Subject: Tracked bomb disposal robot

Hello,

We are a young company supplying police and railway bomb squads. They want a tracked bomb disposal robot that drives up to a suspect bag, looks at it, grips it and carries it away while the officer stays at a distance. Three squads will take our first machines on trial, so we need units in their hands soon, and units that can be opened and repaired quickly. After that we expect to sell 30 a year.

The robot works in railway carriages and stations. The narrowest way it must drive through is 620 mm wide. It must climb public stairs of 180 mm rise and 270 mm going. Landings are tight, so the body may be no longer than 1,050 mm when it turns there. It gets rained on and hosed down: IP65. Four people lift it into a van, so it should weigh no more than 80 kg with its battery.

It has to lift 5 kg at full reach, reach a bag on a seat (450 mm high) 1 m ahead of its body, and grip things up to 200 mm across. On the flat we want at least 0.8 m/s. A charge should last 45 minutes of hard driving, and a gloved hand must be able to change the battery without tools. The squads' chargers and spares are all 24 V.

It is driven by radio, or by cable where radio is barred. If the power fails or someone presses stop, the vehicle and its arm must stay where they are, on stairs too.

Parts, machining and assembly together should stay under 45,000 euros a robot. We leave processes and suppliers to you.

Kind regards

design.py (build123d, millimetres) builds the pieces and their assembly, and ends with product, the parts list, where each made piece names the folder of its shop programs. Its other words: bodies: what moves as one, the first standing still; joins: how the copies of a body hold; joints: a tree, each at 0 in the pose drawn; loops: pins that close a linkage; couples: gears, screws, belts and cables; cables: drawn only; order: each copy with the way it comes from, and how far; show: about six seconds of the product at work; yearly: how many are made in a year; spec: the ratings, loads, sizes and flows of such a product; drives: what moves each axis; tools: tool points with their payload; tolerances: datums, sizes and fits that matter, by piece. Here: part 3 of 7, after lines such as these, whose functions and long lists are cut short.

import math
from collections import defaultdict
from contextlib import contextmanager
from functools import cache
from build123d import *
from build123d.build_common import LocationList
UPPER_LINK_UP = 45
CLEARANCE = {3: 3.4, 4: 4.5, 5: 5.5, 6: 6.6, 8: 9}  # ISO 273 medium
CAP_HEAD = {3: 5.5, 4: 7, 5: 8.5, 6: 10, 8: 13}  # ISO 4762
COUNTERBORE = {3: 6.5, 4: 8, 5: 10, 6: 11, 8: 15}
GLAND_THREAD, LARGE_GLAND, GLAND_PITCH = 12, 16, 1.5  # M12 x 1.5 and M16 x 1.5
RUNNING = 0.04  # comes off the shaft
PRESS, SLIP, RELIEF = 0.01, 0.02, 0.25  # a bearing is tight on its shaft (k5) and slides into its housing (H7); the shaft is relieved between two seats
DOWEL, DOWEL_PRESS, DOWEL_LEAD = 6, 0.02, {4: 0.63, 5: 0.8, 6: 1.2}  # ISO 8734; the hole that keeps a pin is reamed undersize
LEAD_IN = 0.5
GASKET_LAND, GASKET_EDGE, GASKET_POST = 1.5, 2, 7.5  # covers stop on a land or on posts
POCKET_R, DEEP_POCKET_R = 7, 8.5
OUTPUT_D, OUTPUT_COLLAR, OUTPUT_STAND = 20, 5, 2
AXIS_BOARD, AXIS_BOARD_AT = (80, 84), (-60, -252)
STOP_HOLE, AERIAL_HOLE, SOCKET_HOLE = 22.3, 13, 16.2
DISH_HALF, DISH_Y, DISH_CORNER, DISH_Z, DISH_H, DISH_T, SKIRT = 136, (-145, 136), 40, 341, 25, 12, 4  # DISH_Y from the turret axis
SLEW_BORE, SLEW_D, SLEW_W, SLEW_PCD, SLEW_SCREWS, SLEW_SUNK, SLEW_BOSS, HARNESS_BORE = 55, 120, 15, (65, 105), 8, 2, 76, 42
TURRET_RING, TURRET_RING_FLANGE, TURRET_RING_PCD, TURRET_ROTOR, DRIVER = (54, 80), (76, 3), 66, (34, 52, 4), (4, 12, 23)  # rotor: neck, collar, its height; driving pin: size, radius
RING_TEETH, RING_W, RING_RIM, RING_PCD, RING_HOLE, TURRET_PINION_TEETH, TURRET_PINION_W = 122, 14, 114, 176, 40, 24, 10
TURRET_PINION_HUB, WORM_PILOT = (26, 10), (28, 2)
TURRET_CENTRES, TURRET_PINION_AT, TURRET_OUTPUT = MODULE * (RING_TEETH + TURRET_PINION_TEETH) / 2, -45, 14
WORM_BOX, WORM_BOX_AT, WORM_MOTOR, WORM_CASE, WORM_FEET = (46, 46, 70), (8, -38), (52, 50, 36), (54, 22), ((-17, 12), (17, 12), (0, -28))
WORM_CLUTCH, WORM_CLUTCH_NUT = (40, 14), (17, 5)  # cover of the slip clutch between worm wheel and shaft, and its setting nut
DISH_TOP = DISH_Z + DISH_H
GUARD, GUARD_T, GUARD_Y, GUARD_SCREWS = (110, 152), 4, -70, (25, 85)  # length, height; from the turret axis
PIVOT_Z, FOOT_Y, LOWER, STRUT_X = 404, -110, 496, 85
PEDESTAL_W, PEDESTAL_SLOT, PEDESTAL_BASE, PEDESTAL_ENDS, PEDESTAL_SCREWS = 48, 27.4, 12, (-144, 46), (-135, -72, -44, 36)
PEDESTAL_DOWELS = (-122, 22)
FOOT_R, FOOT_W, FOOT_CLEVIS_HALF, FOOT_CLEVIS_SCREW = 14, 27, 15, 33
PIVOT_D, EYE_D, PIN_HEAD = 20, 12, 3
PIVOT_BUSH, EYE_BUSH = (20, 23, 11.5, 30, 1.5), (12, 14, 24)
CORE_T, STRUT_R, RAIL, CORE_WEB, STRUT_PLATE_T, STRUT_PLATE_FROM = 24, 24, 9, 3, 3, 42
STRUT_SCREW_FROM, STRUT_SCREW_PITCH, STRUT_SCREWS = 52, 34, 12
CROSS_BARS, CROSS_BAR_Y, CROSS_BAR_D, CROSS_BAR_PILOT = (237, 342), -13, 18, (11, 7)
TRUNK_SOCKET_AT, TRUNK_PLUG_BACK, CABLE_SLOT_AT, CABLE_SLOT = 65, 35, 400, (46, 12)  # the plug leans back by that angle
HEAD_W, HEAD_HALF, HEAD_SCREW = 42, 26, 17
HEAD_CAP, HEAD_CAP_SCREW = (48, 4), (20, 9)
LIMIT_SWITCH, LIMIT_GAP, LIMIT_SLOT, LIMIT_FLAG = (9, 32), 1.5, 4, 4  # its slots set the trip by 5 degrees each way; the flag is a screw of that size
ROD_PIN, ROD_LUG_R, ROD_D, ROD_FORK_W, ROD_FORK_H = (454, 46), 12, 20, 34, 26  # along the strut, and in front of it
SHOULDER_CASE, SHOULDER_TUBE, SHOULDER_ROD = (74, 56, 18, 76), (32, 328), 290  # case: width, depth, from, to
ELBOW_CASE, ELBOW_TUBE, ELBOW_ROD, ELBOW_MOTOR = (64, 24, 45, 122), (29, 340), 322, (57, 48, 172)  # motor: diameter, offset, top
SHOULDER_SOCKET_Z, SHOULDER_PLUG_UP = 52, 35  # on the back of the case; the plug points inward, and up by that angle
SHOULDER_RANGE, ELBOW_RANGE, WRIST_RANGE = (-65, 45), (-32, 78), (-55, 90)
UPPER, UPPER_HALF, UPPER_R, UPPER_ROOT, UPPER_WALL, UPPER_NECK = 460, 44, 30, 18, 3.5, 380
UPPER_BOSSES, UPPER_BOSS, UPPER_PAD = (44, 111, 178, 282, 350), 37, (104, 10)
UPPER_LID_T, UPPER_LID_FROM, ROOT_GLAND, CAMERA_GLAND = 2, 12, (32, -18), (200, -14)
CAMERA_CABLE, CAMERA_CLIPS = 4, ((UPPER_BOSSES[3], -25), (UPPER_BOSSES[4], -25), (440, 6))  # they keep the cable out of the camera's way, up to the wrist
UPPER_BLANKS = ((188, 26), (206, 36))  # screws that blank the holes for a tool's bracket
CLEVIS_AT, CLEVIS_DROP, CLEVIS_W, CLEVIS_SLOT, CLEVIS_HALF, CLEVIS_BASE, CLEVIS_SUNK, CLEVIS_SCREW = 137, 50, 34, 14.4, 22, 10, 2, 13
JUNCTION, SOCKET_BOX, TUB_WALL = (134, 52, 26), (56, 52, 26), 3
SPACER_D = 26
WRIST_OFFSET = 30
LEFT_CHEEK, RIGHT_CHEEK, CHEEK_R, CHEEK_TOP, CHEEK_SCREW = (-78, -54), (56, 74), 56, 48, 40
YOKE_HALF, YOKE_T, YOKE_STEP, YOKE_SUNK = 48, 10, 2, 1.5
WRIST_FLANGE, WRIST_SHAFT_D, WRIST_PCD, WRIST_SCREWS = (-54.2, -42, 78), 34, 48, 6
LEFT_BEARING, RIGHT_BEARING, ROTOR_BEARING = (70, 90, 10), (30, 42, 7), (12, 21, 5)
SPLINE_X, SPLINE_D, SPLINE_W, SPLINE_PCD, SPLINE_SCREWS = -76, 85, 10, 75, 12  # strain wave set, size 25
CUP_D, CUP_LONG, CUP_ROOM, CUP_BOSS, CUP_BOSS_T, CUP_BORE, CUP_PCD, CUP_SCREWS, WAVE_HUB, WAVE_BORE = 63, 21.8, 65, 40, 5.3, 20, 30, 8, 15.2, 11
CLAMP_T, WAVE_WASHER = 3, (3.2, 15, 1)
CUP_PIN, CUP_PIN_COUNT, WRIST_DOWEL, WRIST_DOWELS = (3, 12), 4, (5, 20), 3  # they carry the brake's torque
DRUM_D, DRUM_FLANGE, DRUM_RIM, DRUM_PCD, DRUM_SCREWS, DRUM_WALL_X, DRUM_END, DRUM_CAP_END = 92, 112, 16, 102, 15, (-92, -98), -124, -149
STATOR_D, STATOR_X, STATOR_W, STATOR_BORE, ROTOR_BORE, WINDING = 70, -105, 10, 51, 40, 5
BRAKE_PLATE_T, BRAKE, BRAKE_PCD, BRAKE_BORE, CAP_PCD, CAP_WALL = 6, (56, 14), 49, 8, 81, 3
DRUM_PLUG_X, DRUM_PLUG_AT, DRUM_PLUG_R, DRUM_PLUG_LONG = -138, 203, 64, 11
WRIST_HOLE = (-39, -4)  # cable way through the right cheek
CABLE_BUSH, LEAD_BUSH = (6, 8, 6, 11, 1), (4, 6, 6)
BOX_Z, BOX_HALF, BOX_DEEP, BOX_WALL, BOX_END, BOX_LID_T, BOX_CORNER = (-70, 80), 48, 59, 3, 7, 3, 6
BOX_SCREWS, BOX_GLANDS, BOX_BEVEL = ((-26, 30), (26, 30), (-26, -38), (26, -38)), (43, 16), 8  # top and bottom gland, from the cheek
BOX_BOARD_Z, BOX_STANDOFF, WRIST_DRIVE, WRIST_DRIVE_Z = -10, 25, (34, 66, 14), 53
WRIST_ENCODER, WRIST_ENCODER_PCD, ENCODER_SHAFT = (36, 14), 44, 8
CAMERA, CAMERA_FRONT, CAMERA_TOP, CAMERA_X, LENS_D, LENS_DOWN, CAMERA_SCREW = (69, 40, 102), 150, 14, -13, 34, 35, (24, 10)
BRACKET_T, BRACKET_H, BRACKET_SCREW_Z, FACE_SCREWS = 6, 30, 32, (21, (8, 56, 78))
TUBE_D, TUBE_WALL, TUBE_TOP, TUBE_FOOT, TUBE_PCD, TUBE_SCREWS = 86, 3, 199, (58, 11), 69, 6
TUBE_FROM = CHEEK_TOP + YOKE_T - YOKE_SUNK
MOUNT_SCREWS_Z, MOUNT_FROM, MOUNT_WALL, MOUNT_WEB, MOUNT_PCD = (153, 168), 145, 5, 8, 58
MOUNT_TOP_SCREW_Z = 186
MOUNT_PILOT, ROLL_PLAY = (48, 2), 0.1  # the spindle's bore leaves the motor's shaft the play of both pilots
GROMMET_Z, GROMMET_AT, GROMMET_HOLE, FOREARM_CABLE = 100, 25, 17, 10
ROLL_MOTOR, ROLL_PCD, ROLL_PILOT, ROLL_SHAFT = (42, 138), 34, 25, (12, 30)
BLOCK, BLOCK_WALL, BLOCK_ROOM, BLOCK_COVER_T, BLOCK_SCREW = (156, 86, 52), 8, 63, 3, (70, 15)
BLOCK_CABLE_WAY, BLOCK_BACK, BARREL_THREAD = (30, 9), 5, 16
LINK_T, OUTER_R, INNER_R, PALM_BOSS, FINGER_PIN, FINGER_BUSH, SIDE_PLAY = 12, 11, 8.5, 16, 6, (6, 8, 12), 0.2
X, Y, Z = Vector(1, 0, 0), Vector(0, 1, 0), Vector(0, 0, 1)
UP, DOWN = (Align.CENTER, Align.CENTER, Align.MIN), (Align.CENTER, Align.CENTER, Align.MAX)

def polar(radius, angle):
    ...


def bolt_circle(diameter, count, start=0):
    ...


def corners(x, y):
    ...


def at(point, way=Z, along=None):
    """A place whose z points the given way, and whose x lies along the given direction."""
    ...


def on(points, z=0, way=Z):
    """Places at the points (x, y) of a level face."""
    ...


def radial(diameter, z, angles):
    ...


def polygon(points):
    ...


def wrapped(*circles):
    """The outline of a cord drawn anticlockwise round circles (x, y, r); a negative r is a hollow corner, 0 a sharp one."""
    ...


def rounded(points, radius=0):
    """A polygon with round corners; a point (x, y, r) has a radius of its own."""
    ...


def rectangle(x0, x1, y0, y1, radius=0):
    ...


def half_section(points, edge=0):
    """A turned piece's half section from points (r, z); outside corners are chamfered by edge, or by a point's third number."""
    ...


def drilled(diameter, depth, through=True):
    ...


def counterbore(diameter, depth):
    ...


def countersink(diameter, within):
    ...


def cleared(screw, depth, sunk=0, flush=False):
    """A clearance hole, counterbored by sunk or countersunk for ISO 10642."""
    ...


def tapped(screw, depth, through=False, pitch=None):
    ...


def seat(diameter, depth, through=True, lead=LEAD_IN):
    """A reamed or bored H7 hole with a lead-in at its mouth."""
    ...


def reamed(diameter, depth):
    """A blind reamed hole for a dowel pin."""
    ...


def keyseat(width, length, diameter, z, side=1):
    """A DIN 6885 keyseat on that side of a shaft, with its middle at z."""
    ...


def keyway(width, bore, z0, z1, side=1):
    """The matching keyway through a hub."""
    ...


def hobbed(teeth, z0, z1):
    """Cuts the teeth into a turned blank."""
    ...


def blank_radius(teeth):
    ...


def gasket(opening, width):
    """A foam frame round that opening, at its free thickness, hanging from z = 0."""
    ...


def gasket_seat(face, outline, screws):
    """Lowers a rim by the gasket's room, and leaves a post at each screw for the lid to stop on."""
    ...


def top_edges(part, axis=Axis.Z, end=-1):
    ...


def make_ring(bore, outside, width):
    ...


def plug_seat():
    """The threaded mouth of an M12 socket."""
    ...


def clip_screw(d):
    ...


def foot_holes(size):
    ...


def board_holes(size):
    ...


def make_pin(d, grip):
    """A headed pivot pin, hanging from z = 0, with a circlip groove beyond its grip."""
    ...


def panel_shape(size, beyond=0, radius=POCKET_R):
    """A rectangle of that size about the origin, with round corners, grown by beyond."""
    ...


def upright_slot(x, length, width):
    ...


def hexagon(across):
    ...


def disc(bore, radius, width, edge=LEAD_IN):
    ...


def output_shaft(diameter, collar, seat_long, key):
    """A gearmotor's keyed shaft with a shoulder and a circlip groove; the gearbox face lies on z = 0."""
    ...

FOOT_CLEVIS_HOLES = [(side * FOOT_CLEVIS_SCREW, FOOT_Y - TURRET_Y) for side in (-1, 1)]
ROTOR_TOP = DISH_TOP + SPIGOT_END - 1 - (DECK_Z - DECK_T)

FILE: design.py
@cache
def make_turret_slip_ring():
    """Its flange lies under the deck, on z = 0."""
    (case, long), (flange, thick), pilot, bore = TURRET_RING, TURRET_RING_FLANGE, (SLEW_BORE - RUNNING) / 2, TURRET_ROTOR[0] / 2 + 0.05
    with BuildPart() as stator:
        revolve(half_section([(0, -long), (case / 2, -long), (case / 2, -thick), (flange / 2, -thick), (flange / 2, 0), (pilot, 0), (pilot, 3), (bore, 3, 0), (bore, -10), (bore + 2, -10), (bore + 2, -14), (0, -14)], LEAD_IN), Axis.Z)
        with Locations(*on(bolt_circle(TURRET_RING_PCD, 4, 45), -thick, -Z)):
            cleared(4, thick)
    return stator.part


@cache
def make_turret_slip_ring_rotor():
    """A pin of the turret drives it by a radial slot."""
    (neck, collar, thick), (pin_d, _, radius) = TURRET_ROTOR, DRIVER
    with BuildPart() as rotor:
        revolve(half_section([(0, -13.9), (neck / 2 + 2, -13.9), (neck / 2 + 2, -10.1), (neck / 2, -10.1), (neck / 2, ROTOR_TOP - thick), (collar / 2, ROTOR_TOP - thick), (collar / 2, ROTOR_TOP), (0, ROTOR_TOP)]), Axis.Z)
        extrude(Pos(0, 0, ROTOR_TOP) * wrapped((0, radius - 1, (pin_d + RUNNING) / 2), (0, collar, (pin_d + RUNNING) / 2)), thick, -Z, mode=Mode.SUBTRACT)
    return rotor.part


TURRET_PINION_LONG = TURRET_PINION_HUB[1] + TURRET_PINION_W


@cache
def make_turret_pinion():
    (hub, neck), long, rim = TURRET_PINION_HUB, TURRET_PINION_LONG, blank_radius(TURRET_PINION_TEETH)
    with BuildPart() as pinion:
        revolve(half_section([(TURRET_OUTPUT / 2, 0), (hub / 2, 0), (hub / 2, neck), (rim, neck), (rim, long), (TURRET_OUTPUT / 2, long)], LEAD_IN), Axis.Z)
        hobbed(TURRET_PINION_TEETH, neck, long)
        keyway(5, TURRET_OUTPUT, 0, long)
    return pinion.part


WORM_TAPS = on(WORM_FEET, 0, -Z)
WORM_SOCKET = at((WORM_BOX_AT[0] - WORM_BOX[0] / 2 - WORM_MOTOR[1] + 9, WORM_BOX_AT[1] + WORM_MOTOR[0] / 2, WORM_MOTOR[2] - 16), Y, X)
WORM_COLLAR = DISH_T + LEAD_IN - TURRET_PINION_HUB[1]


@cache
def make_worm_gearmotor():
    """Its foot on z = 0, the output pointing down from the origin."""
    (x, y), (diameter, length, high), (case, low) = WORM_BOX_AT, WORM_MOTOR, WORM_CASE
    with BuildPart() as unit:
        with Locations((x, y)):
            Box(*WORM_BOX, align=UP)
        fillet(unit.edges().filter_by(Axis.Z) + top_edges(unit), 4)
        Cylinder(case / 2, low, align=UP)
        Cylinder(WORM_CLUTCH[0] / 2, low + WORM_CLUTCH[1], align=UP)
        extrude(Pos(0, 0, low + WORM_CLUTCH[1]) * hexagon(WORM_CLUTCH_NUT[0]), WORM_CLUTCH_NUT[1], Z)
        with Locations(at((x - WORM_BOX[0] / 2, y, high), -X)):
            Cylinder(diameter / 2, length, align=UP)
        with Locations(WORM_SOCKET):
            Cylinder(BARREL_THREAD / 2, diameter / 2, align=DOWN)
            plug_seat()
        Cylinder((WORM_PILOT[0] - RUNNING) / 2, WORM_PILOT[1], align=DOWN)
        with Locations(at((0, 0, -WORM_PILOT[1]), -Z)):
            counterbore(TURRET_OUTPUT + OUTPUT_COLLAR + 0.1, 20 + WORM_PILOT[1])
        with Locations(*WORM_TAPS):
            tapped(5, 12)
    return unit.part


@cache
def make_worm_shaft():
    with BuildPart() as shaft:
        output_shaft(TURRET_OUTPUT, WORM_COLLAR, TURRET_PINION_LONG, 5)
    return shaft.part


@cache
def make_cable_guard():
    """Its height along x."""
    with BuildPart() as guard:
        extrude(rectangle(0, GUARD[1], 0, GUARD[0], POCKET_R), GUARD_T, Z)
        with Locations(*on([(DISH_H - DISH_T / 2, y) for y in GUARD_SCREWS], GUARD_T)):
            cleared(5, GUARD_T)
    return guard.part


PIVOT_H = PIVOT_Z - DISH_TOP


def pin_holes(diameter, width, y, z):
    """One hole reamed along x through both lugs of a fork."""
    with Locations(at((width / 2, y, z), X)):
        seat(diameter, width)
    with Locations(at((-width / 2, y, z), -X)):
        countersink(diameter + 2 * LEAD_IN, diameter)


@cache
def make_pedestal():
    (front, back), base = PEDESTAL_ENDS, PEDESTAL_BASE
    root = DEEP_POCKET_R
    lug = lambda y, r: [(y + r + root, base + root, -root), (y, PIVOT_H, r), (y - r - root, base + root, -root)]
    side = wrapped((front, 0, 0), (back, 0, 0), (back, base, 0), *lug(0, STRUT_R), *lug(FOOT_Y, FOOT_R), (front, base, 0))
    with BuildPart() as pedestal:
        extrude(Plane.YZ.offset(-PEDESTAL_W / 2) * side, PEDESTAL_W, X)
        with Locations((0, 0, base)):
            Box(PEDESTAL_SLOT, -2 * front, 2 * PIVOT_H, align=UP, mode=Mode.SUBTRACT)
        pin_holes(PIVOT_D, PEDESTAL_W, 0, PIVOT_H)
        pin_holes(EYE_D, PEDESTAL_W, FOOT_Y, PIVOT_H)
        with Locations(*on([(0, y) for y in PEDESTAL_SCREWS], base)):
            cleared(6, base, 6.4)
        with Locations(*on([(0, y) for y in PEDESTAL_DOWELS], base)):
            seat(DOWEL, base, lead=0)
    return pedestal.part


def fork_side(half, base, high, radius):
    return wrapped((-half, 0, 0), (half, 0, 0), (half, base, 0), (0, high, radius), (-half, base, 0))


@cache
def make_foot_clevis():
    with BuildPart() as clevis:
        extrude(Plane.YZ.offset(-PEDESTAL_W / 2) * fork_side(FOOT_CLEVIS_HALF, PEDESTAL_BASE, PIVOT_H, FOOT_R), PEDESTAL_W, X)
        Box(2 * FOOT_CLEVIS_SCREW + 16, 2 * FOOT_CLEVIS_HALF, PEDESTAL_BASE, align=UP)
        with Locations((0, 0, PEDESTAL_BASE)):
            Box(PEDESTAL_SLOT, 2 * FOOT_CLEVIS_HALF, 2 * PIVOT_H, align=UP, mode=Mode.SUBTRACT)
        pin_holes(EYE_D, PEDESTAL_W, 0, PIVOT_H)
        with Locations(*on([(x, 0) for x, _ in FOOT_CLEVIS_HOLES], PEDESTAL_BASE)):
            cleared(6, PEDESTAL_BASE, 6.4)
    return clevis.part


# ---- Lower link; strut pieces have x up the strut, y to the front and the shoulder axis as z

CORE_TOP = LOWER - HEAD_HALF
STRUT_HOLES = [(STRUT_SCREW_FROM + k * STRUT_SCREW_PITCH, (STRUT_R - RAIL / 2) * (1 if k % 2 else -1)) for k in range(STRUT_SCREWS)]
STRUT_OUT = CORE_T / 2 + STRUT_PLATE_T
HEAD_PLUG = at((0, HEAD_HALF, 0), Y, X)


def bush_seat(diameter, thick, x=0, y=0):
    """A bore right through a piece that lies evenly about z = 0, with a lead-in on both sides."""
    with Locations((x, y, thick / 2)):
        seat(diameter, thick)
    with Locations(at((x, y, -thick / 2), -Z)):
        countersink(diameter + 2 * LEAD_IN, diameter)


@cache
def make_strut_core():
    inner, r, (pilot, deep) = STRUT_R - RAIL, POCKET_R - 2.5, CROSS_BAR_PILOT
    start, end = STRUT_SCREW_FROM + r, ROD_PIN[0] - ROD_LUG_R - r
    bosses = [c for x in CROSS_BARS for c in ((x - 9 - r, r - inner, r), (x, CROSS_BAR_Y + 3, -9), (x + 9 + r, r - inner, r))]
    duct = wrapped((start, r - inner, r), *bosses, (end, r - inner, r), (end, inner - r, r), (start, inner - r, r))
    with BuildPart() as core:
        extrude(Pos(0, 0, -CORE_T / 2) * wrapped((0, 0, STRUT_R), (CORE_TOP, -STRUT_R, 0), (CORE_TOP, STRUT_R, 0), (*ROD_PIN, ROD_LUG_R), (ROD_PIN[0] - ROD_LUG_R - 5, STRUT_R + 5, -5)), CORE_T, Z)
        for side in (-1, 1):
            extrude(Pos(0, 0, side * CORE_WEB / 2) * duct, CORE_T, Z * side, mode=Mode.SUBTRACT)
            with Locations(*on([(x, CROSS_BAR_Y) for x in CROSS_BARS], side * CORE_T / 2, Z * side)):
                counterbore(pilot, deep)
        with Locations(*on([(x, CROSS_BAR_Y) for x in CROSS_BARS], CORE_T / 2)):
            cleared(6, CORE_T)
        bush_seat(PIVOT_BUSH[1], CORE_T)
        bush_seat(EYE_BUSH[1], CORE_T, *ROD_PIN)
        with Locations(*on(STRUT_HOLES, CORE_T / 2)):
            tapped(4, CORE_T, True)
        with Locations(*[at((CORE_TOP, side * HEAD_SCREW, 0), X) for side in (-1, 1)]):
            tapped(6, 16)
    return core.part


def strut_plate():
    extrude(Pos(0, 0, -STRUT_PLATE_T / 2) * rectangle(STRUT_PLATE_FROM, CORE_TOP - LEAD_IN, -STRUT_R, STRUT_R, 2), STRUT_PLATE_T, Z)
    with Locations(*on(STRUT_HOLES, STRUT_PLATE_T / 2)):
        cleared(4, STRUT_PLATE_T)


@cache
def make_outer_strut_plate():
    with BuildPart() as plate:
        strut_plate()
    return plate.part


@cache
def make_inner_strut_plate():
    with BuildPart() as plate:
        strut_plate()
        with Locations(*on([(x, CROSS_BAR_Y) for x in CROSS_BARS], STRUT_PLATE_T / 2)):
            drilled(CROSS_BAR_PILOT[0] + 0.5, STRUT_PLATE_T)
        with Locations((TRUNK_SOCKET_AT, 0, STRUT_PLATE_T / 2)):
            drilled(SOCKET_HOLE, STRUT_PLATE_T)
        extrude(Pos(CABLE_SLOT_AT, 4, -STRUT_PLATE_T / 2) * Rot(Z=90) * upright_slot(0, CABLE_SLOT[0] - CABLE_SLOT[1], CABLE_SLOT[1]), STRUT_PLATE_T, Z, mode=Mode.SUBTRACT)
    return plate.part

@cache
def make_cross_bar():
    shoulder, (pilot, deep) = STRUT_X - STRUT_OUT, CROSS_BAR_PILOT
    end = STRUT_X - CORE_T / 2 + deep - 1
    half = [(0, end), ((pilot - RUNNING) / 2, end), ((pilot - RUNNING) / 2, shoulder), (CROSS_BAR_D / 2, shoulder)]
    with BuildPart() as bar:
        revolve(half_section(half + [(r, -z) for r, z in half[::-1]], LEAD_IN), Axis.Z)
        with Locations(at((0, 0, end)), at((0, 0, -end), -Z)):
            tapped(6, 16)
    return bar.part


@cache
def make_strut_head():
    with BuildPart() as head:
        Box(2 * HEAD_HALF, 2 * HEAD_HALF, HEAD_W)
        chamfer(head.edges().filter_by(Axis.Z), 2)
        bush_seat(PIVOT_BUSH[1], HEAD_W)
        with Locations(*[at((HEAD_HALF, side * HEAD_SCREW, 0), X) for side in (-1, 1)]):
            cleared(6, 2 * HEAD_HALF, 8.4)
        with Locations(*[place for side in (-1, 1) for place in on(corners(*HEAD_CAP_SCREW), side * HEAD_W / 2, Z * side)]):
            tapped(3, 7.5)
        with Locations(HEAD_PLUG):
            tapped(4, HEAD_HALF - HEAD_SCREW - 2.5, True)
    return head.part


@cache
def make_head_cap():
    """It covers the end of the elbow's shaft and its bush."""
    (side, thick), (*_, flange, proud) = HEAD_CAP, PIVOT_BUSH
    with BuildPart() as cap:
        extrude(panel_shape((side, side), 0, 12), thick, Z)
        chamfer(top_edges(cap), LEAD_IN)
        with Locations(at((0, 0, 0), -Z)):
            counterbore(flange + 1, proud + 0.3)
        with Locations(*on(corners(*HEAD_CAP_SCREW), thick)):
            cleared(3, thick)
    return cap.part


LIMIT_SWITCH_H = STRUT_X - HEAD_W / 2 - UPPER_HALF - LIMIT_FLAG - LIMIT_GAP
LIMIT_SCREWS = [(0, side * HEAD_CAP_SCREW[1]) for side in (-1, 1)]


@cache
def make_limit_switch():
    with BuildPart() as case:
        extrude(panel_shape(LIMIT_SWITCH, 0, 1.5), LIMIT_SWITCH_H, Z)
        for width, floor in ((CLEARANCE[3], 0), (COUNTERBORE[3], 4)):
            extrude([Pos(x, y, floor) * upright_slot(0, LIMIT_SLOT, width) for x, y in LIMIT_SCREWS], LIMIT_SWITCH_H, Z, mode=Mode.SUBTRACT)
    return case.part


def make_shoulder_pin():
    return make_pin(PIVOT_D, PEDESTAL_W)


def make_foot_pin():
    return make_pin(EYE_D, PEDESTAL_W)


def make_rod_pin():
    return make_pin(EYE_D, ROD_FORK_W)


def actuator_tube(diameter, top):
    """Foot eye and tube of an actuator, the pin along x at the origin."""
    extrude(Plane.YZ.offset(-FOOT_W / 2) * wrapped((0, 0, FOOT_R - 2), (FOOT_R - 2, 50, 0), (2 - FOOT_R, 50, 0)), FOOT_W, X)
    revolve(half_section([(0, 48), (diameter / 2, 48), (diameter / 2, top - 14), (diameter / 2 + 0.8, top - 14), (diameter / 2 + 0.8, top, 1.5), (0, top)]), Axis.Z)
    with Locations((0, 0, top)):
        counterbore(ROD_D + 0.1, top - 52)
    with Locations(at((FOOT_W / 2, 0, 0), X)):
        drilled(EYE_D, FOOT_W)


SHOULDER_SOCKET = at((0, SHOULDER_CASE[1] / 2, SHOULDER_SOCKET_Z), Y, X)


@cache
def make_shoulder_actuator():
    wide, deep, low, high = SHOULDER_CASE
    with BuildPart() as case:
        with Locations((0, 0, low)):
            Box(wide, deep, high - low, align=UP)
        chamfer(case.edges(), 2)
        actuator_tube(*SHOULDER_TUBE)
        with Locations(SHOULDER_SOCKET):
            plug_seat()
    return case.part


@cache
def make_shoulder_rod():
    with BuildPart() as rod:
        with Locations((0, 0, -ROD_FORK_H)):
            Cylinder(ROD_D / 2, SHOULDER_ROD - ROD_FORK_H, align=DOWN)
    return rod.part


@cache
def make_rod_fork():
    with BuildPart() as fork:
        extrude(Plane.YZ.offset(-ROD_FORK_W / 2) * wrapped((0, 0, ROD_LUG_R), (-ROD_LUG_R, -ROD_FORK_H, 0), (ROD_LUG_R, -ROD_FORK_H, 0)), ROD_FORK_W, X)
        Box(CORE_T + 2 * SIDE_PLAY, 2 * ROD_FORK_W, 34, mode=Mode.SUBTRACT)
        with Locations(at((ROD_FORK_W / 2, 0, 0), X)):
            drilled(EYE_D, ROD_FORK_W)
    return fork.part


@cache
def make_elbow_actuator():
    (wide, back, low, high), (diameter, offset, top) = ELBOW_CASE, ELBOW_MOTOR
    front = -offset - wide / 2
    with BuildPart() as case:
        extrude(Plane.YZ.offset(-wide / 2) * rounded([(front, low, 34), (back, low), (back, high), (front, high)], 9), wide, X)
        fillet(case.faces().filter_by(Axis.X).edges(), 8)
        with Locations((0, -offset, high - 2)):
            Cylinder(diameter / 2, top - high + 2, align=UP)
        actuator_tube(*ELBOW_TUBE)
    return case.part


@cache
def make_elbow_motor_cap():
    diameter, offset, top = ELBOW_MOTOR
    with BuildPart() as cap:
        with Locations((0, -offset, top)):
            Cylinder(diameter / 2 - 2, 6, align=UP)
        chamfer(top_edges(cap), 3)
    return cap.part


@cache
def make_elbow_rod():
    flat = CLEVIS_SLOT - 2 * SIDE_PLAY
    with BuildPart() as rod:
        extrude(Plane.YZ.offset(-flat / 2) * wrapped((0, 0, ROD_D / 2 + 1), (-7, -32, 0), (7, -32, 0)), flat, X)
        with Locations((0, 0, -30)):
            Cylinder(ROD_D / 2, ELBOW_ROD - 30, align=DOWN)
        with Locations(at((flat / 2, 0, 0), X)):
            drilled(EYE_D, flat)
    return rod.part


# ---- Upper link; x along it from the elbow axis, z toward its lid

LID_HOLES = [(x, side * (UPPER_BOSS + 1)) for x in UPPER_BOSSES for side in (-1, 1)]
NOSE_FROM = WRIST_FLANGE[1] + WRIST_OFFSET
JUNCTION_X, SOCKET_BOX_X = (UPPER_BOSSES[2] + UPPER_BOSSES[3]) / 2, UPPER_BOSSES[4] - SOCKET_BOX[0] / 2 + 8
JUNCTION_SCREWS = [(x - JUNCTION_X, 0) for x in UPPER_BOSSES[2:4]]
SOCKET_BOX_SCREWS = [(UPPER_BOSSES[4] - SOCKET_BOX_X, y) for y in (-9, 9)]
SIDE_WAY = 24
ROOT_GLANDS = [at((-UPPER_ROOT, side * ROOT_GLAND[0], ROOT_GLAND[1]), -X) for side in (-1, 1)]
CAMERA_GLAND_PLACE = at((*CAMERA_GLAND, -UPPER_R), -Z, X)
CAMERA_CLIP_PLACES = [at((*spot, -UPPER_R), -Z, -Y) for spot in CAMERA_CLIPS]
# on each side of the link, the edge of a screw's head reaches the middle of a switch on the strut's head at one end of the elbow's range
FLAG_HALF = math.degrees(math.asin(CAP_HEAD[LIMIT_FLAG] / 2 / HEAD_CAP_SCREW[0]))
LIMIT_FLAGS = [at((x, side * UPPER_HALF, z), Y * side) for side, end in zip((-1, 1), ELBOW_RANGE) for x, z in [polar(HEAD_CAP_SCREW[0], 90 - UPPER_LINK_UP + end + side * FLAG_HALF)]]


def upper_wall():
    """Circles of the room's edge along one wall, round the lid's bosses."""
    inner, r = UPPER_HALF - UPPER_WALL, DEEP_POCKET_R
    reach = math.sqrt((r + 6) ** 2 - (UPPER_BOSS - inner + r) ** 2) + 0.5
    return [c for x in UPPER_BOSSES for c in ((x - reach, inner - r, r), (x, UPPER_BOSS, -6), (x + reach, inner - r, r))]


def upper_room(wall):
    return wrapped(*[(x, -y, size) for x, y, size in wall], *wall[::-1])


@cache
def make_upper_link():
    inner, r, wall = UPPER_HALF - UPPER_WALL, DEEP_POCKET_R, upper_wall()
    with BuildPart() as link:
        extrude(Plane.XZ.offset(-UPPER_HALF) * wrapped((UPPER, 0, UPPER_R), (8 - UPPER_ROOT, UPPER_R - 8, 8), (2 - UPPER_ROOT, 2 - UPPER_R, 2)), 2 * UPPER_HALF, -Y)
        extrude(Pos(0, 0, -UPPER_R) * rectangle(UPPER_NECK, 2 * UPPER, -3 * UPPER_HALF, NOSE_FROM, 12), 2 * UPPER_R, Z, mode=Mode.SUBTRACT)
        for floor, side in ((UPPER_PAD[1], wall), (UPPER_WALL, [*wall[:3], (UPPER_PAD[0] - r, inner - r, r)]), (UPPER_WALL, [(CAMERA_GLAND[0] + 20, inner - r, r), *wall[9:]])):
            extrude(Pos(0, 0, floor - UPPER_R) * upper_room(side), 2 * UPPER_R, Z, mode=Mode.SUBTRACT)
        gasket_seat(Pos(0, 0, UPPER_R), rectangle(UPPER_LID_FROM + GASKET_EDGE + 1, UPPER_NECK - GASKET_EDGE - 1, -2 * UPPER_HALF, 2 * UPPER_HALF), LID_HOLES)
        with Locations(CAMERA_GLAND_PLACE):
            tapped(GLAND_THREAD, UPPER_PAD[1], True, GLAND_PITCH)
        with Locations(*LIMIT_FLAGS):
            tapped(LIMIT_FLAG, 9.5)
        with Locations(*[place * clip_screw(CAMERA_CABLE) for place in CAMERA_CLIP_PLACES]):
            tapped(4, 9.5)
        with Locations(*on(UPPER_BLANKS, -UPPER_R, -Z)):
            tapped(4, UPPER_PAD[1], True)
        with Locations((CLEVIS_AT, 0, -UPPER_R)):
            Box(2 * CLEVIS_HALF + 0.1, 2 * UPPER_HALF, CLEVIS_SUNK, align=UP, mode=Mode.SUBTRACT)
        with Locations(*on([(CLEVIS_AT + side * CLEVIS_SCREW, 0) for side in (-1, 1)], UPPER_PAD[1] - UPPER_R)):
            cleared(8, UPPER_PAD[1] - CLEVIS_SUNK)
        with Locations(at((0, UPPER_HALF, 0), Y)):
            seat(PIVOT_D, 2 * UPPER_HALF)
        with Locations(at((UPPER, NOSE_FROM, 0), -Y, X)):
            seat(WRIST_SHAFT_D, UPPER_HALF - NOSE_FROM)
            with Locations(*bolt_circle(WRIST_PCD, WRIST_SCREWS)):
                tapped(5, 13)
            with Locations(*bolt_circle(WRIST_PCD, WRIST_DOWELS, 30)):
                reamed(WRIST_DOWEL[0], WRIST_DOWEL[1] / 2 + 0.5)
        with Locations(*on(LID_HOLES, UPPER_R)):
            tapped(4, 9)
        with Locations((0, 0, UPPER_R)):
            tapped(8, UPPER_R - 6, True)
        with Locations(*ROOT_GLANDS):
            tapped(GLAND_THREAD, 8, pitch=GLAND_PITCH)
            drilled(8, UPPER_ROOT + UPPER_BOSSES[0] - 12)
        for side, middle, screws in ((1, JUNCTION_X, JUNCTION_SCREWS), (-1, SOCKET_BOX_X, SOCKET_BOX_SCREWS)):
            with Locations(at((middle, side * UPPER_HALF, 0), Y * side, X)):
                drilled(SIDE_WAY, UPPER_WALL + 4)
                with Locations(*screws):
                    tapped(4, UPPER_HALF - UPPER_BOSS + 6, True)
    return link.part


@cache
def make_upper_link_lid():
    with BuildPart() as lid:
        extrude(rectangle(UPPER_LID_FROM, UPPER_NECK, -UPPER_HALF, UPPER_HALF, 3), UPPER_LID_T, Z)
        with Locations(*on(LID_HOLES, UPPER_LID_T)):
            cleared(4, UPPER_LID_T)
    return lid.part


@cache
def make_upper_link_gasket():
    with BuildPart() as foam:
        gasket(upper_room(upper_wall()), BOX_WALL)
    return foam.part


CLEVIS_H = CLEVIS_DROP - UPPER_R + CLEVIS_SUNK


@cache
def make_rod_clevis():
    with BuildPart() as clevis:
        extrude(Plane.YZ.offset(-CLEVIS_W / 2) * fork_side(CLEVIS_HALF, CLEVIS_BASE, CLEVIS_H, ROD_LUG_R), CLEVIS_W, X)
        with Locations((0, 0, CLEVIS_BASE)):
            Box(CLEVIS_SLOT, 2 * CLEVIS_HALF, 2 * CLEVIS_H, align=UP, mode=Mode.SUBTRACT)
        pin_holes(EYE_D, CLEVIS_W, 0, CLEVIS_H)
        with Locations(*on([(0, side * CLEVIS_SCREW) for side in (-1, 1)], CLEVIS_BASE)):
            tapped(8, CLEVIS_BASE, True)
    return clevis.part


ELBOW_FLAT = 1.5


@cache
def make_elbow_shaft():
    half, r = STRUT_X + HEAD_W / 2, (PIVOT_D - RUNNING) / 2
    with BuildPart() as shaft:
        revolve(half_section([(0, -half), (r, -half), (r, half), (0, half)], 1), Axis.Z)
        with Locations(at((PIVOT_D / 2 - ELBOW_FLAT, 0, 0), X, Z)):
            Box(12, PIVOT_D, ELBOW_FLAT, align=UP, mode=Mode.SUBTRACT)
    return shaft.part


@cache
def make_elbow_spacer():
    with BuildPart() as spacer:
        disc(PIVOT_D, SPACER_D / 2, STRUT_X - HEAD_W / 2 - PIVOT_BUSH[4] - UPPER_HALF - SIDE_PLAY)
    return spacer.part


TUB_ROOM = JUNCTION[1] / 2 - TUB_WALL


def tub(size, room, screws):
    """A cap that is open toward z = 0, screwed on through its solid ends."""
    extrude(rectangle(-size[0] / 2, size[0] / 2, -size[1] / 2, size[1] / 2, 6), size[2], Z)
    chamfer(top_edges(BuildPart._get_context().part), 2)
    extrude(room, size[2] - TUB_WALL, Z, mode=Mode.SUBTRACT)
    with Locations(*on(screws, size[2])):
        cleared(4, size[2], size[2] - 10)


JUNCTION_GLAND = at((JUNCTION[0] / 2, 14.5, JUNCTION[2] / 2 - 0.5), X)
ACCESSORY_SOCKET = at((-SOCKET_BOX[0] / 2, 0, SOCKET_BOX[2] / 2 - 1), -X)


@cache
def make_junction_box():
    inside, end, step = JUNCTION_SCREWS[1][0] - 7, JUNCTION[0] / 2 - 6, 6
    room = rounded([(-inside, -TUB_ROOM), (inside, -TUB_ROOM), (inside, step, 3), (end, step), (end, TUB_ROOM), (-inside, TUB_ROOM)], POCKET_R)
    with BuildPart() as box:
        tub(JUNCTION, room, JUNCTION_SCREWS)
        with Locations(JUNCTION_GLAND):
            tapped(LARGE_GLAND, 6 + POCKET_R, True, GLAND_PITCH)
    return box.part


@cache
def make_socket_box():
    with BuildPart() as box:
        tub(SOCKET_BOX, rectangle(7 - SOCKET_BOX[0] / 2, SOCKET_BOX_SCREWS[0][0] - 7, -TUB_ROOM, TUB_ROOM, POCKET_R), SOCKET_BOX_SCREWS)
        with Locations(ACCESSORY_SOCKET):
            tapped(BARREL_THREAD, 7, True, GLAND_PITCH)
    return box.part


# ---- Wrist; pieces have x to the rear, y up the forearm and the wrist axis as z

ENCODER_END = RIGHT_CHEEK[1] + BOX_WALL + WRIST_ENCODER[1] - 2
RIGHT_BEARING_X = RIGHT_CHEEK[0]
CUP_END = SPLINE_X + CUP_LONG
CUP_PINS, WRIST_PINS = bolt_circle(CUP_PCD, CUP_PIN_COUNT, 180 / CUP_SCREWS), bolt_circle(WRIST_PCD, WRIST_DOWELS, -30)


@cache
def make_wrist_shaft():
    (face, back, flange), (bore, _, wide), r = WRIST_FLANGE, LEFT_BEARING, (WRIST_SHAFT_D - RUNNING) / 2
    lip, stop = LEFT_CHEEK[1] - wide, RIGHT_BEARING_X + RIGHT_BEARING[2]
    large, small, stub = (bore + PRESS) / 2, (RIGHT_BEARING[0] + PRESS) / 2, (ENCODER_SHAFT - RUNNING) / 2
    with BuildPart() as shaft:
        revolve(half_section([(CUP_ROOM / 2, lip), (large, lip), (large, LEFT_CHEEK[1]), (flange / 2 - 1.5, LEFT_CHEEK[1], 0), (flange / 2 - 1.5, face + 2), (flange / 2, face + 2), (flange / 2, back), (r, back), (r, RIGHT_BEARING_X),
                              (small, RIGHT_BEARING_X), (small, stop + 9), (stub, stop + 9), (stub, ENCODER_END), (0, ENCODER_END),
                              (0, RIGHT_BEARING_X - 12), (CUP_BORE / 2, RIGHT_BEARING_X - 12 - CUP_BORE / 2 / math.tan(math.radians(70))), (CUP_BORE / 2, face), (CUP_ROOM / 2, face)], LEAD_IN), Axis.Z)
        with Locations(*on(bolt_circle(CUP_PCD, CUP_SCREWS), face, -Z)):
            tapped(4, 9)
        with Locations(*on(CUP_PINS, face, -Z)):
            drilled(CUP_PIN[0], CUP_PIN[1] - CUP_BOSS_T + 0.5, False)
        with Locations(*on(bolt_circle(WRIST_PCD, WRIST_SCREWS), face, -Z)):
            cleared(5, back - face, 5.4)
        with Locations(*on(WRIST_PINS, face, -Z)):
            seat(WRIST_DOWEL[0] - DOWEL_PRESS, back - face, lead=0.3)
    return shaft.part


@cache
def make_clamp_ring():
    face, r = CUP_END - CUP_BOSS_T, (CUP_BORE - RUNNING) / 2
    with BuildPart() as ring:
        revolve(half_section([(r - 3, face - CLAMP_T), (CUP_BOSS / 2, face - CLAMP_T), (CUP_BOSS / 2, face), (r, face), (r, CUP_END + 4), (r - 3, CUP_END + 4)], LEAD_IN), Axis.Z)
        with Locations(*on(bolt_circle(CUP_PCD, CUP_SCREWS), face - CLAMP_T, -Z)):
            cleared(4, CLAMP_T)
    return ring.part


DRUM_HOLES = [p for p in bolt_circle(DRUM_PCD, DRUM_SCREWS, -90) if p[1] < CHEEK_TOP]


def cheek(span):
    extrude(Pos(0, 0, span[0]) * rounded([(-CHEEK_R, -CHEEK_R), (CHEEK_R, -CHEEK_R), (CHEEK_R, CHEEK_TOP, 4), (-CHEEK_R, CHEEK_TOP, 4)], CHEEK_R - 1), span[1] - span[0], Z)
    with Locations(*[at((side * CHEEK_SCREW, CHEEK_TOP, sum(span) / 2), Y) for side in (-1, 1)]):
        tapped(6, 12)
    with Locations(at((-CHEEK_R, BRACKET_SCREW_Z, sum(span) / 2), -X)):
        tapped(5, 8)


@cache
def make_left_cheek():
    outer, inner = LEFT_CHEEK
    with BuildPart() as plate:
        cheek(LEFT_CHEEK)
        with Locations((0, 0, inner)):
            seat(LEFT_BEARING[1] + SLIP, LEFT_BEARING[2], False)
            counterbore(LEFT_BEARING[1] - 8, LEFT_BEARING[2] + 1)
        with Locations(at((0, 0, outer), -Z, X)):
            seat(SPLINE_D, SPLINE_X - outer, False)
            drilled(CUP_ROOM + 1, inner - outer)
        with Locations(*on(bolt_circle(SPLINE_PCD, SPLINE_SCREWS), SPLINE_X, -Z)):
            tapped(4, inner - LEFT_BEARING[2] - 1 - SPLINE_X, True)
        with Locations(*on(DRUM_HOLES, outer, -Z)):
            tapped(4, 10)
    return plate.part


CHEEK_GLAND = at((*WRIST_HOLE, RIGHT_CHEEK[0]), -Z, X)


@cache
def make_right_cheek():
    inner, outer = RIGHT_CHEEK
    with BuildPart() as plate:
        cheek(RIGHT_CHEEK)
        with Locations(at((0, 0, inner), -Z)):
            seat(RIGHT_BEARING[1] + SLIP, RIGHT_BEARING[2], False)
            drilled(RIGHT_BEARING[1] - 4, outer - inner)
        with Locations(CHEEK_GLAND):
            tapped(GLAND_THREAD, 8, pitch=GLAND_PITCH)
            drilled(8, outer - inner)
        with Locations(*on(BOX_SCREWS, outer)):
            tapped(5, 10)
    return plate.part


CAP_HOLES = bolt_circle(CAP_PCD, 4, 45)
ROTOR_JOURNALS = (DRUM_WALL_X[1], DRUM_END - ROTOR_BEARING[2])
BRAKE_X = DRUM_END - BRAKE_PLATE_T
WINDING_WAY_R = (STATOR_D + STATOR_BORE) / 4 - LEAD_IN
WINDING_WAY = polar(WINDING_WAY_R, DRUM_PLUG_AT)


@cache
def make_wrist_drum():
    face, (near, far), (_, race, wide) = LEFT_CHEEK[0], DRUM_WALL_X, ROTOR_BEARING
    rim, race = face - DRUM_RIM, race + SLIP
    with BuildPart() as drum:
        revolve(half_section([(SPLINE_D / 2, face), (DRUM_FLANGE / 2, face), (DRUM_FLANGE / 2, rim, 1), (DRUM_D / 2, rim), (DRUM_D / 2, DRUM_END), (STATOR_D / 2, DRUM_END), (STATOR_D / 2, STATOR_X), (STATOR_D / 2 - 1.5, STATOR_X, 0),
                              (STATOR_D / 2 - 1.5, far), (race / 2, far, 0.3), (race / 2, far + wide), (race / 2 - 1.5, far + wide, 0), (race / 2 - 1.5, near, 0), (SPLINE_D / 2, near)], LEAD_IN), Axis.Z)
        with Locations(*on(DRUM_HOLES, rim, -Z)):
            cleared(4, face - rim)
        with Locations(*on(CAP_HOLES, DRUM_END, -Z)):
            tapped(4, 12)
    return drum.part


@cache
def make_brake_plate():
    race, wide, pilot = ROTOR_BEARING[1] + SLIP, ROTOR_BEARING[2], (STATOR_D - RUNNING) / 2
    with BuildPart() as plate:
        revolve(half_section([(race / 2, DRUM_END, 0.3), (pilot - 2, DRUM_END), (pilot - 2, DRUM_END + 1.2, 0), (pilot, DRUM_END + 1.2, 0.3), (pilot, DRUM_END), (DRUM_D / 2, DRUM_END), (DRUM_D / 2, BRAKE_X), (race / 2 - 1.5, BRAKE_X, 0),
                              (race / 2 - 1.5, DRUM_END - wide, 0), (race / 2, DRUM_END - wide)], LEAD_IN), Axis.Z)
        with Locations(*on(CAP_HOLES, BRAKE_X, -Z)):
            cleared(4, BRAKE_PLATE_T)
        with Locations(*on(bolt_circle(BRAKE_PCD, 3, 90), BRAKE_X, -Z)):
            tapped(3, BRAKE_PLATE_T, True)
        with Locations(*on([WINDING_WAY], BRAKE_X, -Z)):
            drilled(LEAD_BUSH[1], BRAKE_PLATE_T)
    return plate.part


DRUM_PLUG = radial(DRUM_D, DRUM_PLUG_X, [DRUM_PLUG_AT])[0]


@cache
def make_drum_cap():
    with BuildPart() as cap:
        revolve(half_section([(0, DRUM_CAP_END), (DRUM_D / 2, DRUM_CAP_END, 2), (DRUM_D / 2, BRAKE_X), (STATOR_D / 2 + 1, BRAKE_X), (STATOR_D / 2 + 1, DRUM_CAP_END + CAP_WALL), (0, DRUM_CAP_END + CAP_WALL)], LEAD_IN), Axis.Z)
        with Locations(*on(CAP_HOLES, DRUM_CAP_END, -Z)):
            drilled(CLEARANCE[4], BRAKE_X - DRUM_CAP_END)
            counterbore(CAP_HEAD[4] + 0.5, 4.4)
        with Locations(DRUM_PLUG):
            tapped(10, (DRUM_D - STATOR_D) / 2 + 1, True, 1)
    return cap.part


WAVE_X = SPLINE_X - WAVE_HUB
ROTOR_KEYS = ((4, 10, WAVE_BORE, SPLINE_X - 8), (2, 8, BRAKE_BORE, BRAKE_X - BRAKE[1] / 2))


@cache
def make_rotor_shaft():
    r, hub, (first, second) = (ROTOR_BEARING[0] + PRESS) / 2, (ROTOR_BORE - RUNNING) / 2, ROTOR_JOURNALS
    wave, brake, end = (WAVE_BORE - RUNNING) / 2, (BRAKE_BORE - RUNNING) / 2, BRAKE_X - BRAKE[1]
    with BuildPart() as shaft:
        revolve(half_section([(0, SPLINE_X - 1), (wave, SPLINE_X - 1), (wave, WAVE_X), (r, WAVE_X, 0.2), (r, first), (r + 1.2, first, 0), (r + 1.2, STATOR_X + 2), (hub + 1.5, STATOR_X + 2), (hub + 1.5, STATOR_X, 0), (hub, STATOR_X),
                              (hub, STATOR_X - STATOR_W), (r + 1.2, STATOR_X - STATOR_W), (r + 1.2, DRUM_END, 0), (r, DRUM_END), (r, second - 0.5), (brake, second - 0.5), (brake, end), (0, end)], LEAD_IN), Axis.Z)
        for width, length, diameter, z in ROTOR_KEYS:
            keyseat(width, length, diameter, z)
        with Locations((0, 0, SPLINE_X - 1)):
            tapped(3, 8)
    return shaft.part


@cache
def make_circular_spline():
    with BuildPart() as ring:
        add(make_ring(CUP_D + 0.2, SPLINE_D, SPLINE_W))
        with Locations(*bolt_circle(SPLINE_PCD, SPLINE_SCREWS)):
            Hole(CLEARANCE[4] / 2)
    return ring.part


@cache
def make_flexspline():
    r, wall, boss = CUP_D / 2, 0.8, CUP_BOSS / 2
    with BuildPart() as cup:
        revolve(half_section([(CUP_BORE / 2, CUP_END), (boss, CUP_END), (boss, CUP_END - 0.5), (r - 3, CUP_END - 0.5), (r, CUP_END - 3), (r, SPLINE_X - SPLINE_W), (r - wall, SPLINE_X - SPLINE_W), (r - wall, CUP_END - 3.4),
                              (r - 3.4, CUP_END - 0.5 - wall), (boss, CUP_END - 0.5 - wall), (boss, CUP_END - CUP_BOSS_T), (CUP_BORE / 2, CUP_END - CUP_BOSS_T)]), Axis.Z)
        with Locations(*on(bolt_circle(CUP_PCD, CUP_SCREWS), CUP_END)):
            cleared(4, CUP_BOSS_T)
        with Locations(*on(CUP_PINS, CUP_END)):
            drilled(CUP_PIN[0], CUP_BOSS_T)
    return cup.part


@cache
def make_wave_generator():
    r = CUP_D / 2 - 0.9
    with BuildPart() as plug:
        revolve(half_section([(WAVE_BORE / 2, SPLINE_X), (r, SPLINE_X), (r, SPLINE_X - SPLINE_W), (12.5, SPLINE_X - SPLINE_W), (12.5, WAVE_X), (WAVE_BORE / 2, WAVE_X, 0)], 0.3), Axis.Z)
        keyway(4, WAVE_BORE, WAVE_X, SPLINE_X)
    return plug.part


@cache
def make_stator():
    r, bore, low = STATOR_D / 2, STATOR_BORE / 2, STATOR_X - STATOR_W
    with BuildPart() as stator:
        revolve(half_section([(r, STATOR_X), (r, low), (r - 2.5, low), (r - 2.5, low - WINDING, 1), (bore + 1, low - WINDING, 1), (bore + 1, low), (bore, low), (bore, STATOR_X), (bore + 1, STATOR_X),
                              (bore + 1, STATOR_X + WINDING, 1), (r - 2.5, STATOR_X + WINDING, 1), (r - 2.5, STATOR_X)]), Axis.Z)
    return stator.part


@cache
def make_brake_body():
    with BuildPart() as body:
        revolve(half_section([(BRAKE[0] / 2, 0), (BRAKE[0] / 2, BRAKE[1]), (8.1, BRAKE[1]), (8.1, 3.1), (20.1, 3.1), (20.1, 0)], 0.3), Axis.Z)
        with Locations(*bolt_circle(BRAKE_PCD, 3, -90)):
            Hole(CLEARANCE[3] / 2)
    return body.part


@cache
def make_brake_disc():
    with BuildPart() as disc_:
        revolve(half_section([(BRAKE_BORE / 2, 0.1), (20, 0.1), (20, 3), (8, 3), (8, BRAKE[1] - 1), (BRAKE_BORE / 2, BRAKE[1] - 1)]), Axis.Z)
        keyway(2, BRAKE_BORE, 0, BRAKE[1])
    return disc_.part


@cache
def make_angle_gland():
    """M10 x 1 elbow gland: the thread points to -z, the cable leaves along +x."""
    high = DRUM_PLUG_R - DRUM_D / 2
    with BuildPart() as gland:
        revolve(half_section([(0, -DRUM_PLUG_LONG), (5, -DRUM_PLUG_LONG), (5, 0), (7, 0), (7, high + 6), (0, high + 6)], 0.8), Axis.Z)
        with Locations(at((0, 0, high), X)):
            Cylinder(6.5, 40, align=UP)
            Cylinder(3, 40, align=UP, mode=Mode.SUBTRACT)
        with Locations((0, 0, -DRUM_PLUG_LONG)):
            Cylinder(3, high + DRUM_PLUG_LONG, align=UP, mode=Mode.SUBTRACT)
    return gland.part


BOX_LID_HOLES = [(side * (BOX_HALF - BOX_CORNER), z) for side in (-1, 1) for z in (BOX_Z[0] + BOX_CORNER, BOX_Z[1] - BOX_CORNER)]
BOX_GLAND_PLACES = [at((0, BOX_Z[1], BOX_GLANDS[0]), Y), at((0, BOX_Z[0], BOX_GLANDS[1]), -Y)]
BOX_POSTS = [(x, BOX_BOARD_Z + y) for x, y in board_holes(AXIS_BOARD)]
BOX_DRIVE_SCREWS = [(y, WRIST_DRIVE_Z + x) for x, y in foot_holes(WRIST_DRIVE)]
ENCODER_SCREWS = bolt_circle(WRIST_ENCODER_PCD, 2, 90)
BOX_FLOOR = BOX_WALL + 2


def box_outline():
    return rectangle(-BOX_HALF, BOX_HALF, *BOX_Z, BOX_CORNER)


def box_room():
    x, y0, y1, corner = BOX_HALF - BOX_WALL, BOX_Z[0] + BOX_END, BOX_Z[1] - BOX_END, 2 * BOX_CORNER
    half = [(x - corner, y0), (x, y0 + corner), (x, y1 - corner), (x - corner, y1)]
    return rounded(half + [(-x, y) for x, y in half[::-1]], DEEP_POCKET_R)


@cache
def make_side_box():
    """Its floor's outside on z = 0."""
    with BuildPart() as box:
        extrude(box_outline(), BOX_DEEP, Z)
        extrude(Plane.YZ.offset(-BOX_HALF) * polygon([(BOX_Z[1] - BOX_BEVEL, 0), (BOX_Z[1], 0), (BOX_Z[1], BOX_BEVEL)]), 2 * BOX_HALF, X, mode=Mode.SUBTRACT)
        extrude(Pos(0, 0, BOX_FLOOR) * box_room(), BOX_DEEP, Z, mode=Mode.SUBTRACT)
        gasket_seat(Pos(0, 0, BOX_DEEP), box_outline(), BOX_LID_HOLES)
        with Locations(*on(BOX_LID_HOLES, BOX_DEEP)):
            tapped(4, 10)
        with Locations((0, 0, BOX_FLOOR)):
            drilled(ENCODER_SHAFT + 4, BOX_FLOOR)
            with Locations(WRIST_HOLE):
                drilled(CABLE_BUSH[1], BOX_FLOOR)
            with Locations(*BOX_SCREWS):
                cleared(5, BOX_FLOOR)
            with Locations(*ENCODER_SCREWS):
                tapped(3, BOX_FLOOR, True)
            with Locations(*BOX_DRIVE_SCREWS):
                tapped(4, BOX_FLOOR, True)
        with Locations(*on(BOX_POSTS, 0, -Z)):
            cleared(3, BOX_FLOOR, flush=True)
        with Locations(*BOX_GLAND_PLACES):
            tapped(LARGE_GLAND, BOX_END, True, GLAND_PITCH)
    return box.part


@cache
def make_side_box_lid():
    with BuildPart() as lid:
        extrude(box_outline(), BOX_LID_T, Z)
        with Locations(*on(BOX_LID_HOLES, BOX_LID_T)):
            cleared(4, BOX_LID_T)
    return lid.part


@cache
def make_side_box_gasket():
    with BuildPart() as foam:
        gasket(box_room(), BOX_WALL)
    return foam.part


@cache
def make_wrist_encoder():
    diameter, high = WRIST_ENCODER
    with BuildPart() as case:
        extrude(wrapped(*[(x, y, 5) for x, y in ENCODER_SCREWS]), 2, Z)
        Cylinder(diameter / 2, high, align=UP)
        Hole(ENCODER_SHAFT / 2 + 3.1)
        with Locations(*ENCODER_SCREWS):
            Hole(CLEARANCE[3] / 2)
    return case.part


# ---- Forearm; pieces have the wrist axis as origin and z up the forearm

YOKE_TOP = CHEEK_TOP + YOKE_T
YOKE_HOLES = [(sum(span) / 2, side * CHEEK_SCREW) for span in (LEFT_CHEEK, RIGHT_CHEEK) for side in (-1, 1)]
BRACKET_HOLES = [at((sum(span) / 2, -CHEEK_R - BRACKET_T, BRACKET_SCREW_Z), -Y) for span in (LEFT_CHEEK, RIGHT_CHEEK)]
BRACKET_BLANK = at((0, -CHEEK_R - BRACKET_T, BRACKET_SCREW_Z), -Y)  # a screw blanks the hole for an aiming lamp
CAMERA_Y = CAMERA[1] / 2 - CAMERA_FRONT
CAMERA_TAPS = on(corners(*CAMERA_SCREW))


@cache
def make_yoke_plate():
    with BuildPart() as plate:
        extrude(Pos(0, 0, CHEEK_TOP) * rectangle(LEFT_CHEEK[0], RIGHT_CHEEK[1] - LEAD_IN, -YOKE_HALF, YOKE_HALF, 4), YOKE_T, Z)
        chamfer(top_edges(plate), 1)
        extrude(Pos(0, 0, CHEEK_TOP) * rectangle(LEFT_CHEEK[1], RIGHT_CHEEK[0], -YOKE_HALF, YOKE_HALF), YOKE_STEP, -Z)
        with Locations((0, 0, YOKE_TOP)):
            seat(TUBE_D + 0.1, YOKE_SUNK, False, 0)
            counterbore(TUBE_FOOT[0] - 4, YOKE_T - 1)
        with Locations(*on(YOKE_HOLES, YOKE_TOP)):
            cleared(6, YOKE_T)
        with Locations(*on(bolt_circle(TUBE_PCD, TUBE_SCREWS), CHEEK_TOP - YOKE_STEP, -Z)):
            cleared(5, TUBE_FROM - CHEEK_TOP + YOKE_STEP, 5.4)
    return plate.part


@cache
def make_camera_bracket():
    back, half = -CHEEK_R, CAMERA[0] / 2 - 2
    shelf = [(half + 12, back, 0), (half + 12, back - BRACKET_T, 0), (half, back - BRACKET_T, POCKET_R), (half, 3 - CAMERA_FRONT, 4)]
    with BuildPart() as bracket:
        extrude(Pos(0, 0, CAMERA_TOP) * rectangle(LEFT_CHEEK[0] + 4, RIGHT_CHEEK[1] - 1, back - BRACKET_T, back), BRACKET_H, Z)
        extrude(Pos(0, 0, CAMERA_TOP) * rounded([(CAMERA_X + side * x, y, r) for side in (-1, 1) for x, y, r in shelf[::-side]]), BRACKET_T, Z)
        with Locations(*BRACKET_HOLES):
            cleared(5, BRACKET_T)
        with Locations(BRACKET_BLANK):
            tapped(4, BRACKET_T, True)
        with Locations(*[Pos(CAMERA_X, CAMERA_Y, CAMERA_TOP + BRACKET_T) * tap for tap in CAMERA_TAPS]):
            cleared(4, BRACKET_T)
    return bracket.part


LAMP_DOWN, LAMP = 66, (34, 22)


@cache
def make_camera():
    """Zoom camera with a lamp below its lens; the top face on z = 0."""
    wide, deep, high = CAMERA
    with BuildPart() as case:
        extrude(Plane.YZ.offset(-wide / 2) * rounded([(-deep / 2, 0), (-deep / 2, -high), (0, -high), (deep / 2, -62), (deep / 2, 0)], 2), wide, X)
        fillet(case.faces().filter_by(Axis.X).edges(), 1.5)
        front = Plane.XZ.offset(deep / 2)
        extrude([front * rectangle(side * (wide / 2 - 9), side * wide, -z - 1.5, -z + 1.5) for side in (-1, 1) for z in range(14, high - 20, 10)], 2, Y, mode=Mode.SUBTRACT)
        extrude([front * rectangle(-wide, wide, -z - 1.5, -z + 1.5) for z in (high - 15, high - 8)], 2, Y, mode=Mode.SUBTRACT)
        extrude(front * rectangle(-LAMP[0] / 2, LAMP[0] / 2, -LAMP_DOWN - LAMP[1] / 2, -LAMP_DOWN + LAMP[1] / 2, 3), 3, Y, mode=Mode.SUBTRACT)
        with Locations(at((0, -deep / 2, -LENS_DOWN), -Y)):
            Cylinder(LENS_D / 2 + 3, 3, align=UP)
            with Locations((0, 0, 3)):
                counterbore(LENS_D, 5)
        with Locations(*[at((side * FACE_SCREWS[0], -deep / 2, -down), -Y) for side in (-1, 1) for down in FACE_SCREWS[1]]):
            Cone(2.2, 1.4, 1.2, align=UP)
        with Locations(*CAMERA_TAPS):
            tapped(4, 8)
    return case.part


@cache
def make_camera_lens():
    with BuildPart() as lens:
        revolve(half_section([(0, 0), (LENS_D / 2, 0), (LENS_D / 2, 2.5), (LENS_D / 3, 3.6), (0, 4.2)]), Axis.Z)
    return lens.part


@cache
def make_camera_lamp():
    with BuildPart() as window:
        extrude(rectangle(-LAMP[0] / 2, LAMP[0] / 2, -LAMP[1] / 2, LAMP[1] / 2, 3), 2, Z)
    return window.part


MOUNT_D = TUBE_D - 2 * TUBE_WALL
MOUNT_SCREW_PLACES = [p for z in MOUNT_SCREWS_Z for p in radial(TUBE_D, z, (0, 180))]
MOUNT_TOP_SCREWS = radial(TUBE_D, MOUNT_TOP_SCREW_Z, (45, 135, 225, 315))
GROMMET_PLACE = radial(TUBE_D, GROMMET_Z, [GROMMET_AT])[0]

BLOCK_WAYS = [(side * BLOCK_CABLE_WAY[0], 0) for side in (-1, 1)]


@cache
def make_forearm_tube():
    (bore, high), r = TUBE_FOOT, TUBE_D / 2
    with BuildPart() as tube:
        revolve(half_section([(bore / 2, TUBE_FROM), (r, TUBE_FROM), (r, TUBE_TOP), (MOUNT_D / 2, TUBE_TOP), (MOUNT_D / 2, TUBE_FROM + high), (bore / 2, TUBE_FROM + high)], LEAD_IN), Axis.Z)
        with Locations(*on(bolt_circle(TUBE_PCD, TUBE_SCREWS), TUBE_FROM, -Z)):
            tapped(5, high, True)
        with Locations(*MOUNT_SCREW_PLACES):
            cleared(5, TUBE_WALL + 1)
        with Locations(*MOUNT_TOP_SCREWS):
            cleared(4, TUBE_WALL + 1)
        with Locations(GROMMET_PLACE):
            drilled(GROMMET_HOLE, TUBE_WALL + 2)
    return tube.part


@cache
def make_grommet():
    r, bore = GROMMET_HOLE / 2, FOREARM_CABLE / 2
    with BuildPart() as grommet:
        revolve(half_section([(bore, 2), (r + 2, 2, 1), (r + 2, 0), (r, 0), (r, -TUBE_WALL - 1.4), (r + 1.5, -TUBE_WALL - 1.4), (r, -TUBE_WALL - 3.3), (bore, -TUBE_WALL - 3.3)]), Axis.Z)
    return grommet.part


@cache
def make_roll_motor_mount():
    r, inner, web = (MOUNT_D - RUNNING) / 2, MOUNT_D / 2 - MOUNT_WALL, TUBE_TOP - MOUNT_WEB
    pilot, top = (MOUNT_PILOT[0] - RUNNING) / 2, TUBE_TOP + MOUNT_PILOT[1]
    with BuildPart() as mount:
        revolve(half_section([(inner, MOUNT_FROM), (r, MOUNT_FROM), (r, TUBE_TOP), (pilot, TUBE_TOP), (pilot, top), (ROLL_PILOT / 2, top), (ROLL_PILOT / 2, web), (inner, web)], LEAD_IN), Axis.Z)
        with Locations(*on(bolt_circle(ROLL_PCD, 4), top)):
            cleared(4, top - web, flush=True)
        with Locations(*on(bolt_circle(MOUNT_PCD, 4, 45), TUBE_TOP)):
            cleared(6, MOUNT_WEB)
        with Locations(*on(BLOCK_WAYS, TUBE_TOP)):
            drilled(BLOCK_CABLE_WAY[1], MOUNT_WEB)
        for screw, places in ((5, MOUNT_SCREW_PLACES), (4, MOUNT_TOP_SCREWS)):
            with Locations(*[p * Pos(0, 0, -TUBE_WALL) for p in places]):
                tapped(screw, MOUNT_WALL + 1, True)
    return mount.part


def journal(diameter, long):
    """An output shaft, with the collar that runs inside its gearbox."""
    r = (diameter - RUNNING) / 2
    return [(0, -11.9), (r + 2, -11.9), (r + 2, -6.1), (r, -6.1), (r, long), (0, long)]


def gearmotor_taps(pcd):
    return on(bolt_circle(pcd, 4))


@cache
def make_planetary(size, pcd, screw, pilot, shaft):
    """Planetary gearmotor with encoder, hanging below its face on z = 0."""
    r, long = size[0] / 2, size[1]
    with BuildPart() as motor:
        revolve(half_section([(0, -long), (r - 3, -long), (r - 3, 14 - long), (r - 0.5, 14 - long), (r - 0.5, -0.42 * long), (r, -0.42 * long), (r, 0), (pilot / 2 - 0.02, 0), (pilot / 2 - 0.02, 2), (shaft / 2 + 0.05, 2, 0), (shaft / 2 + 0.05, -6), (shaft / 2 + 2.05, -6), (shaft / 2 + 2.05, -12), (0, -12)], 0.4), Axis.Z)
        with Locations(*gearmotor_taps(pcd)):
            tapped(screw, 2.4 * screw)
    return motor.part


ROLL_KEY = (4, 16, ROLL_SHAFT[0], ROLL_SHAFT[1] - 10)


@cache
def make_roll_shaft():
    with BuildPart() as shaft:
        revolve(half_section(journal(*ROLL_SHAFT), LEAD_IN), Axis.Z)
        keyseat(*ROLL_KEY)
    return shaft.part


BLOCK_MIDDLE = TUBE_TOP + BLOCK[2] / 2
BLOCK_FRONT = at((0, BLOCK_COVER_T - BLOCK[1] / 2, BLOCK_MIDDLE), -Y, X)
BLOCK_FLOOR, BLOCK_SEAT = TUBE_TOP + BLOCK_WALL, MOUNT_PILOT[1] + 0.2
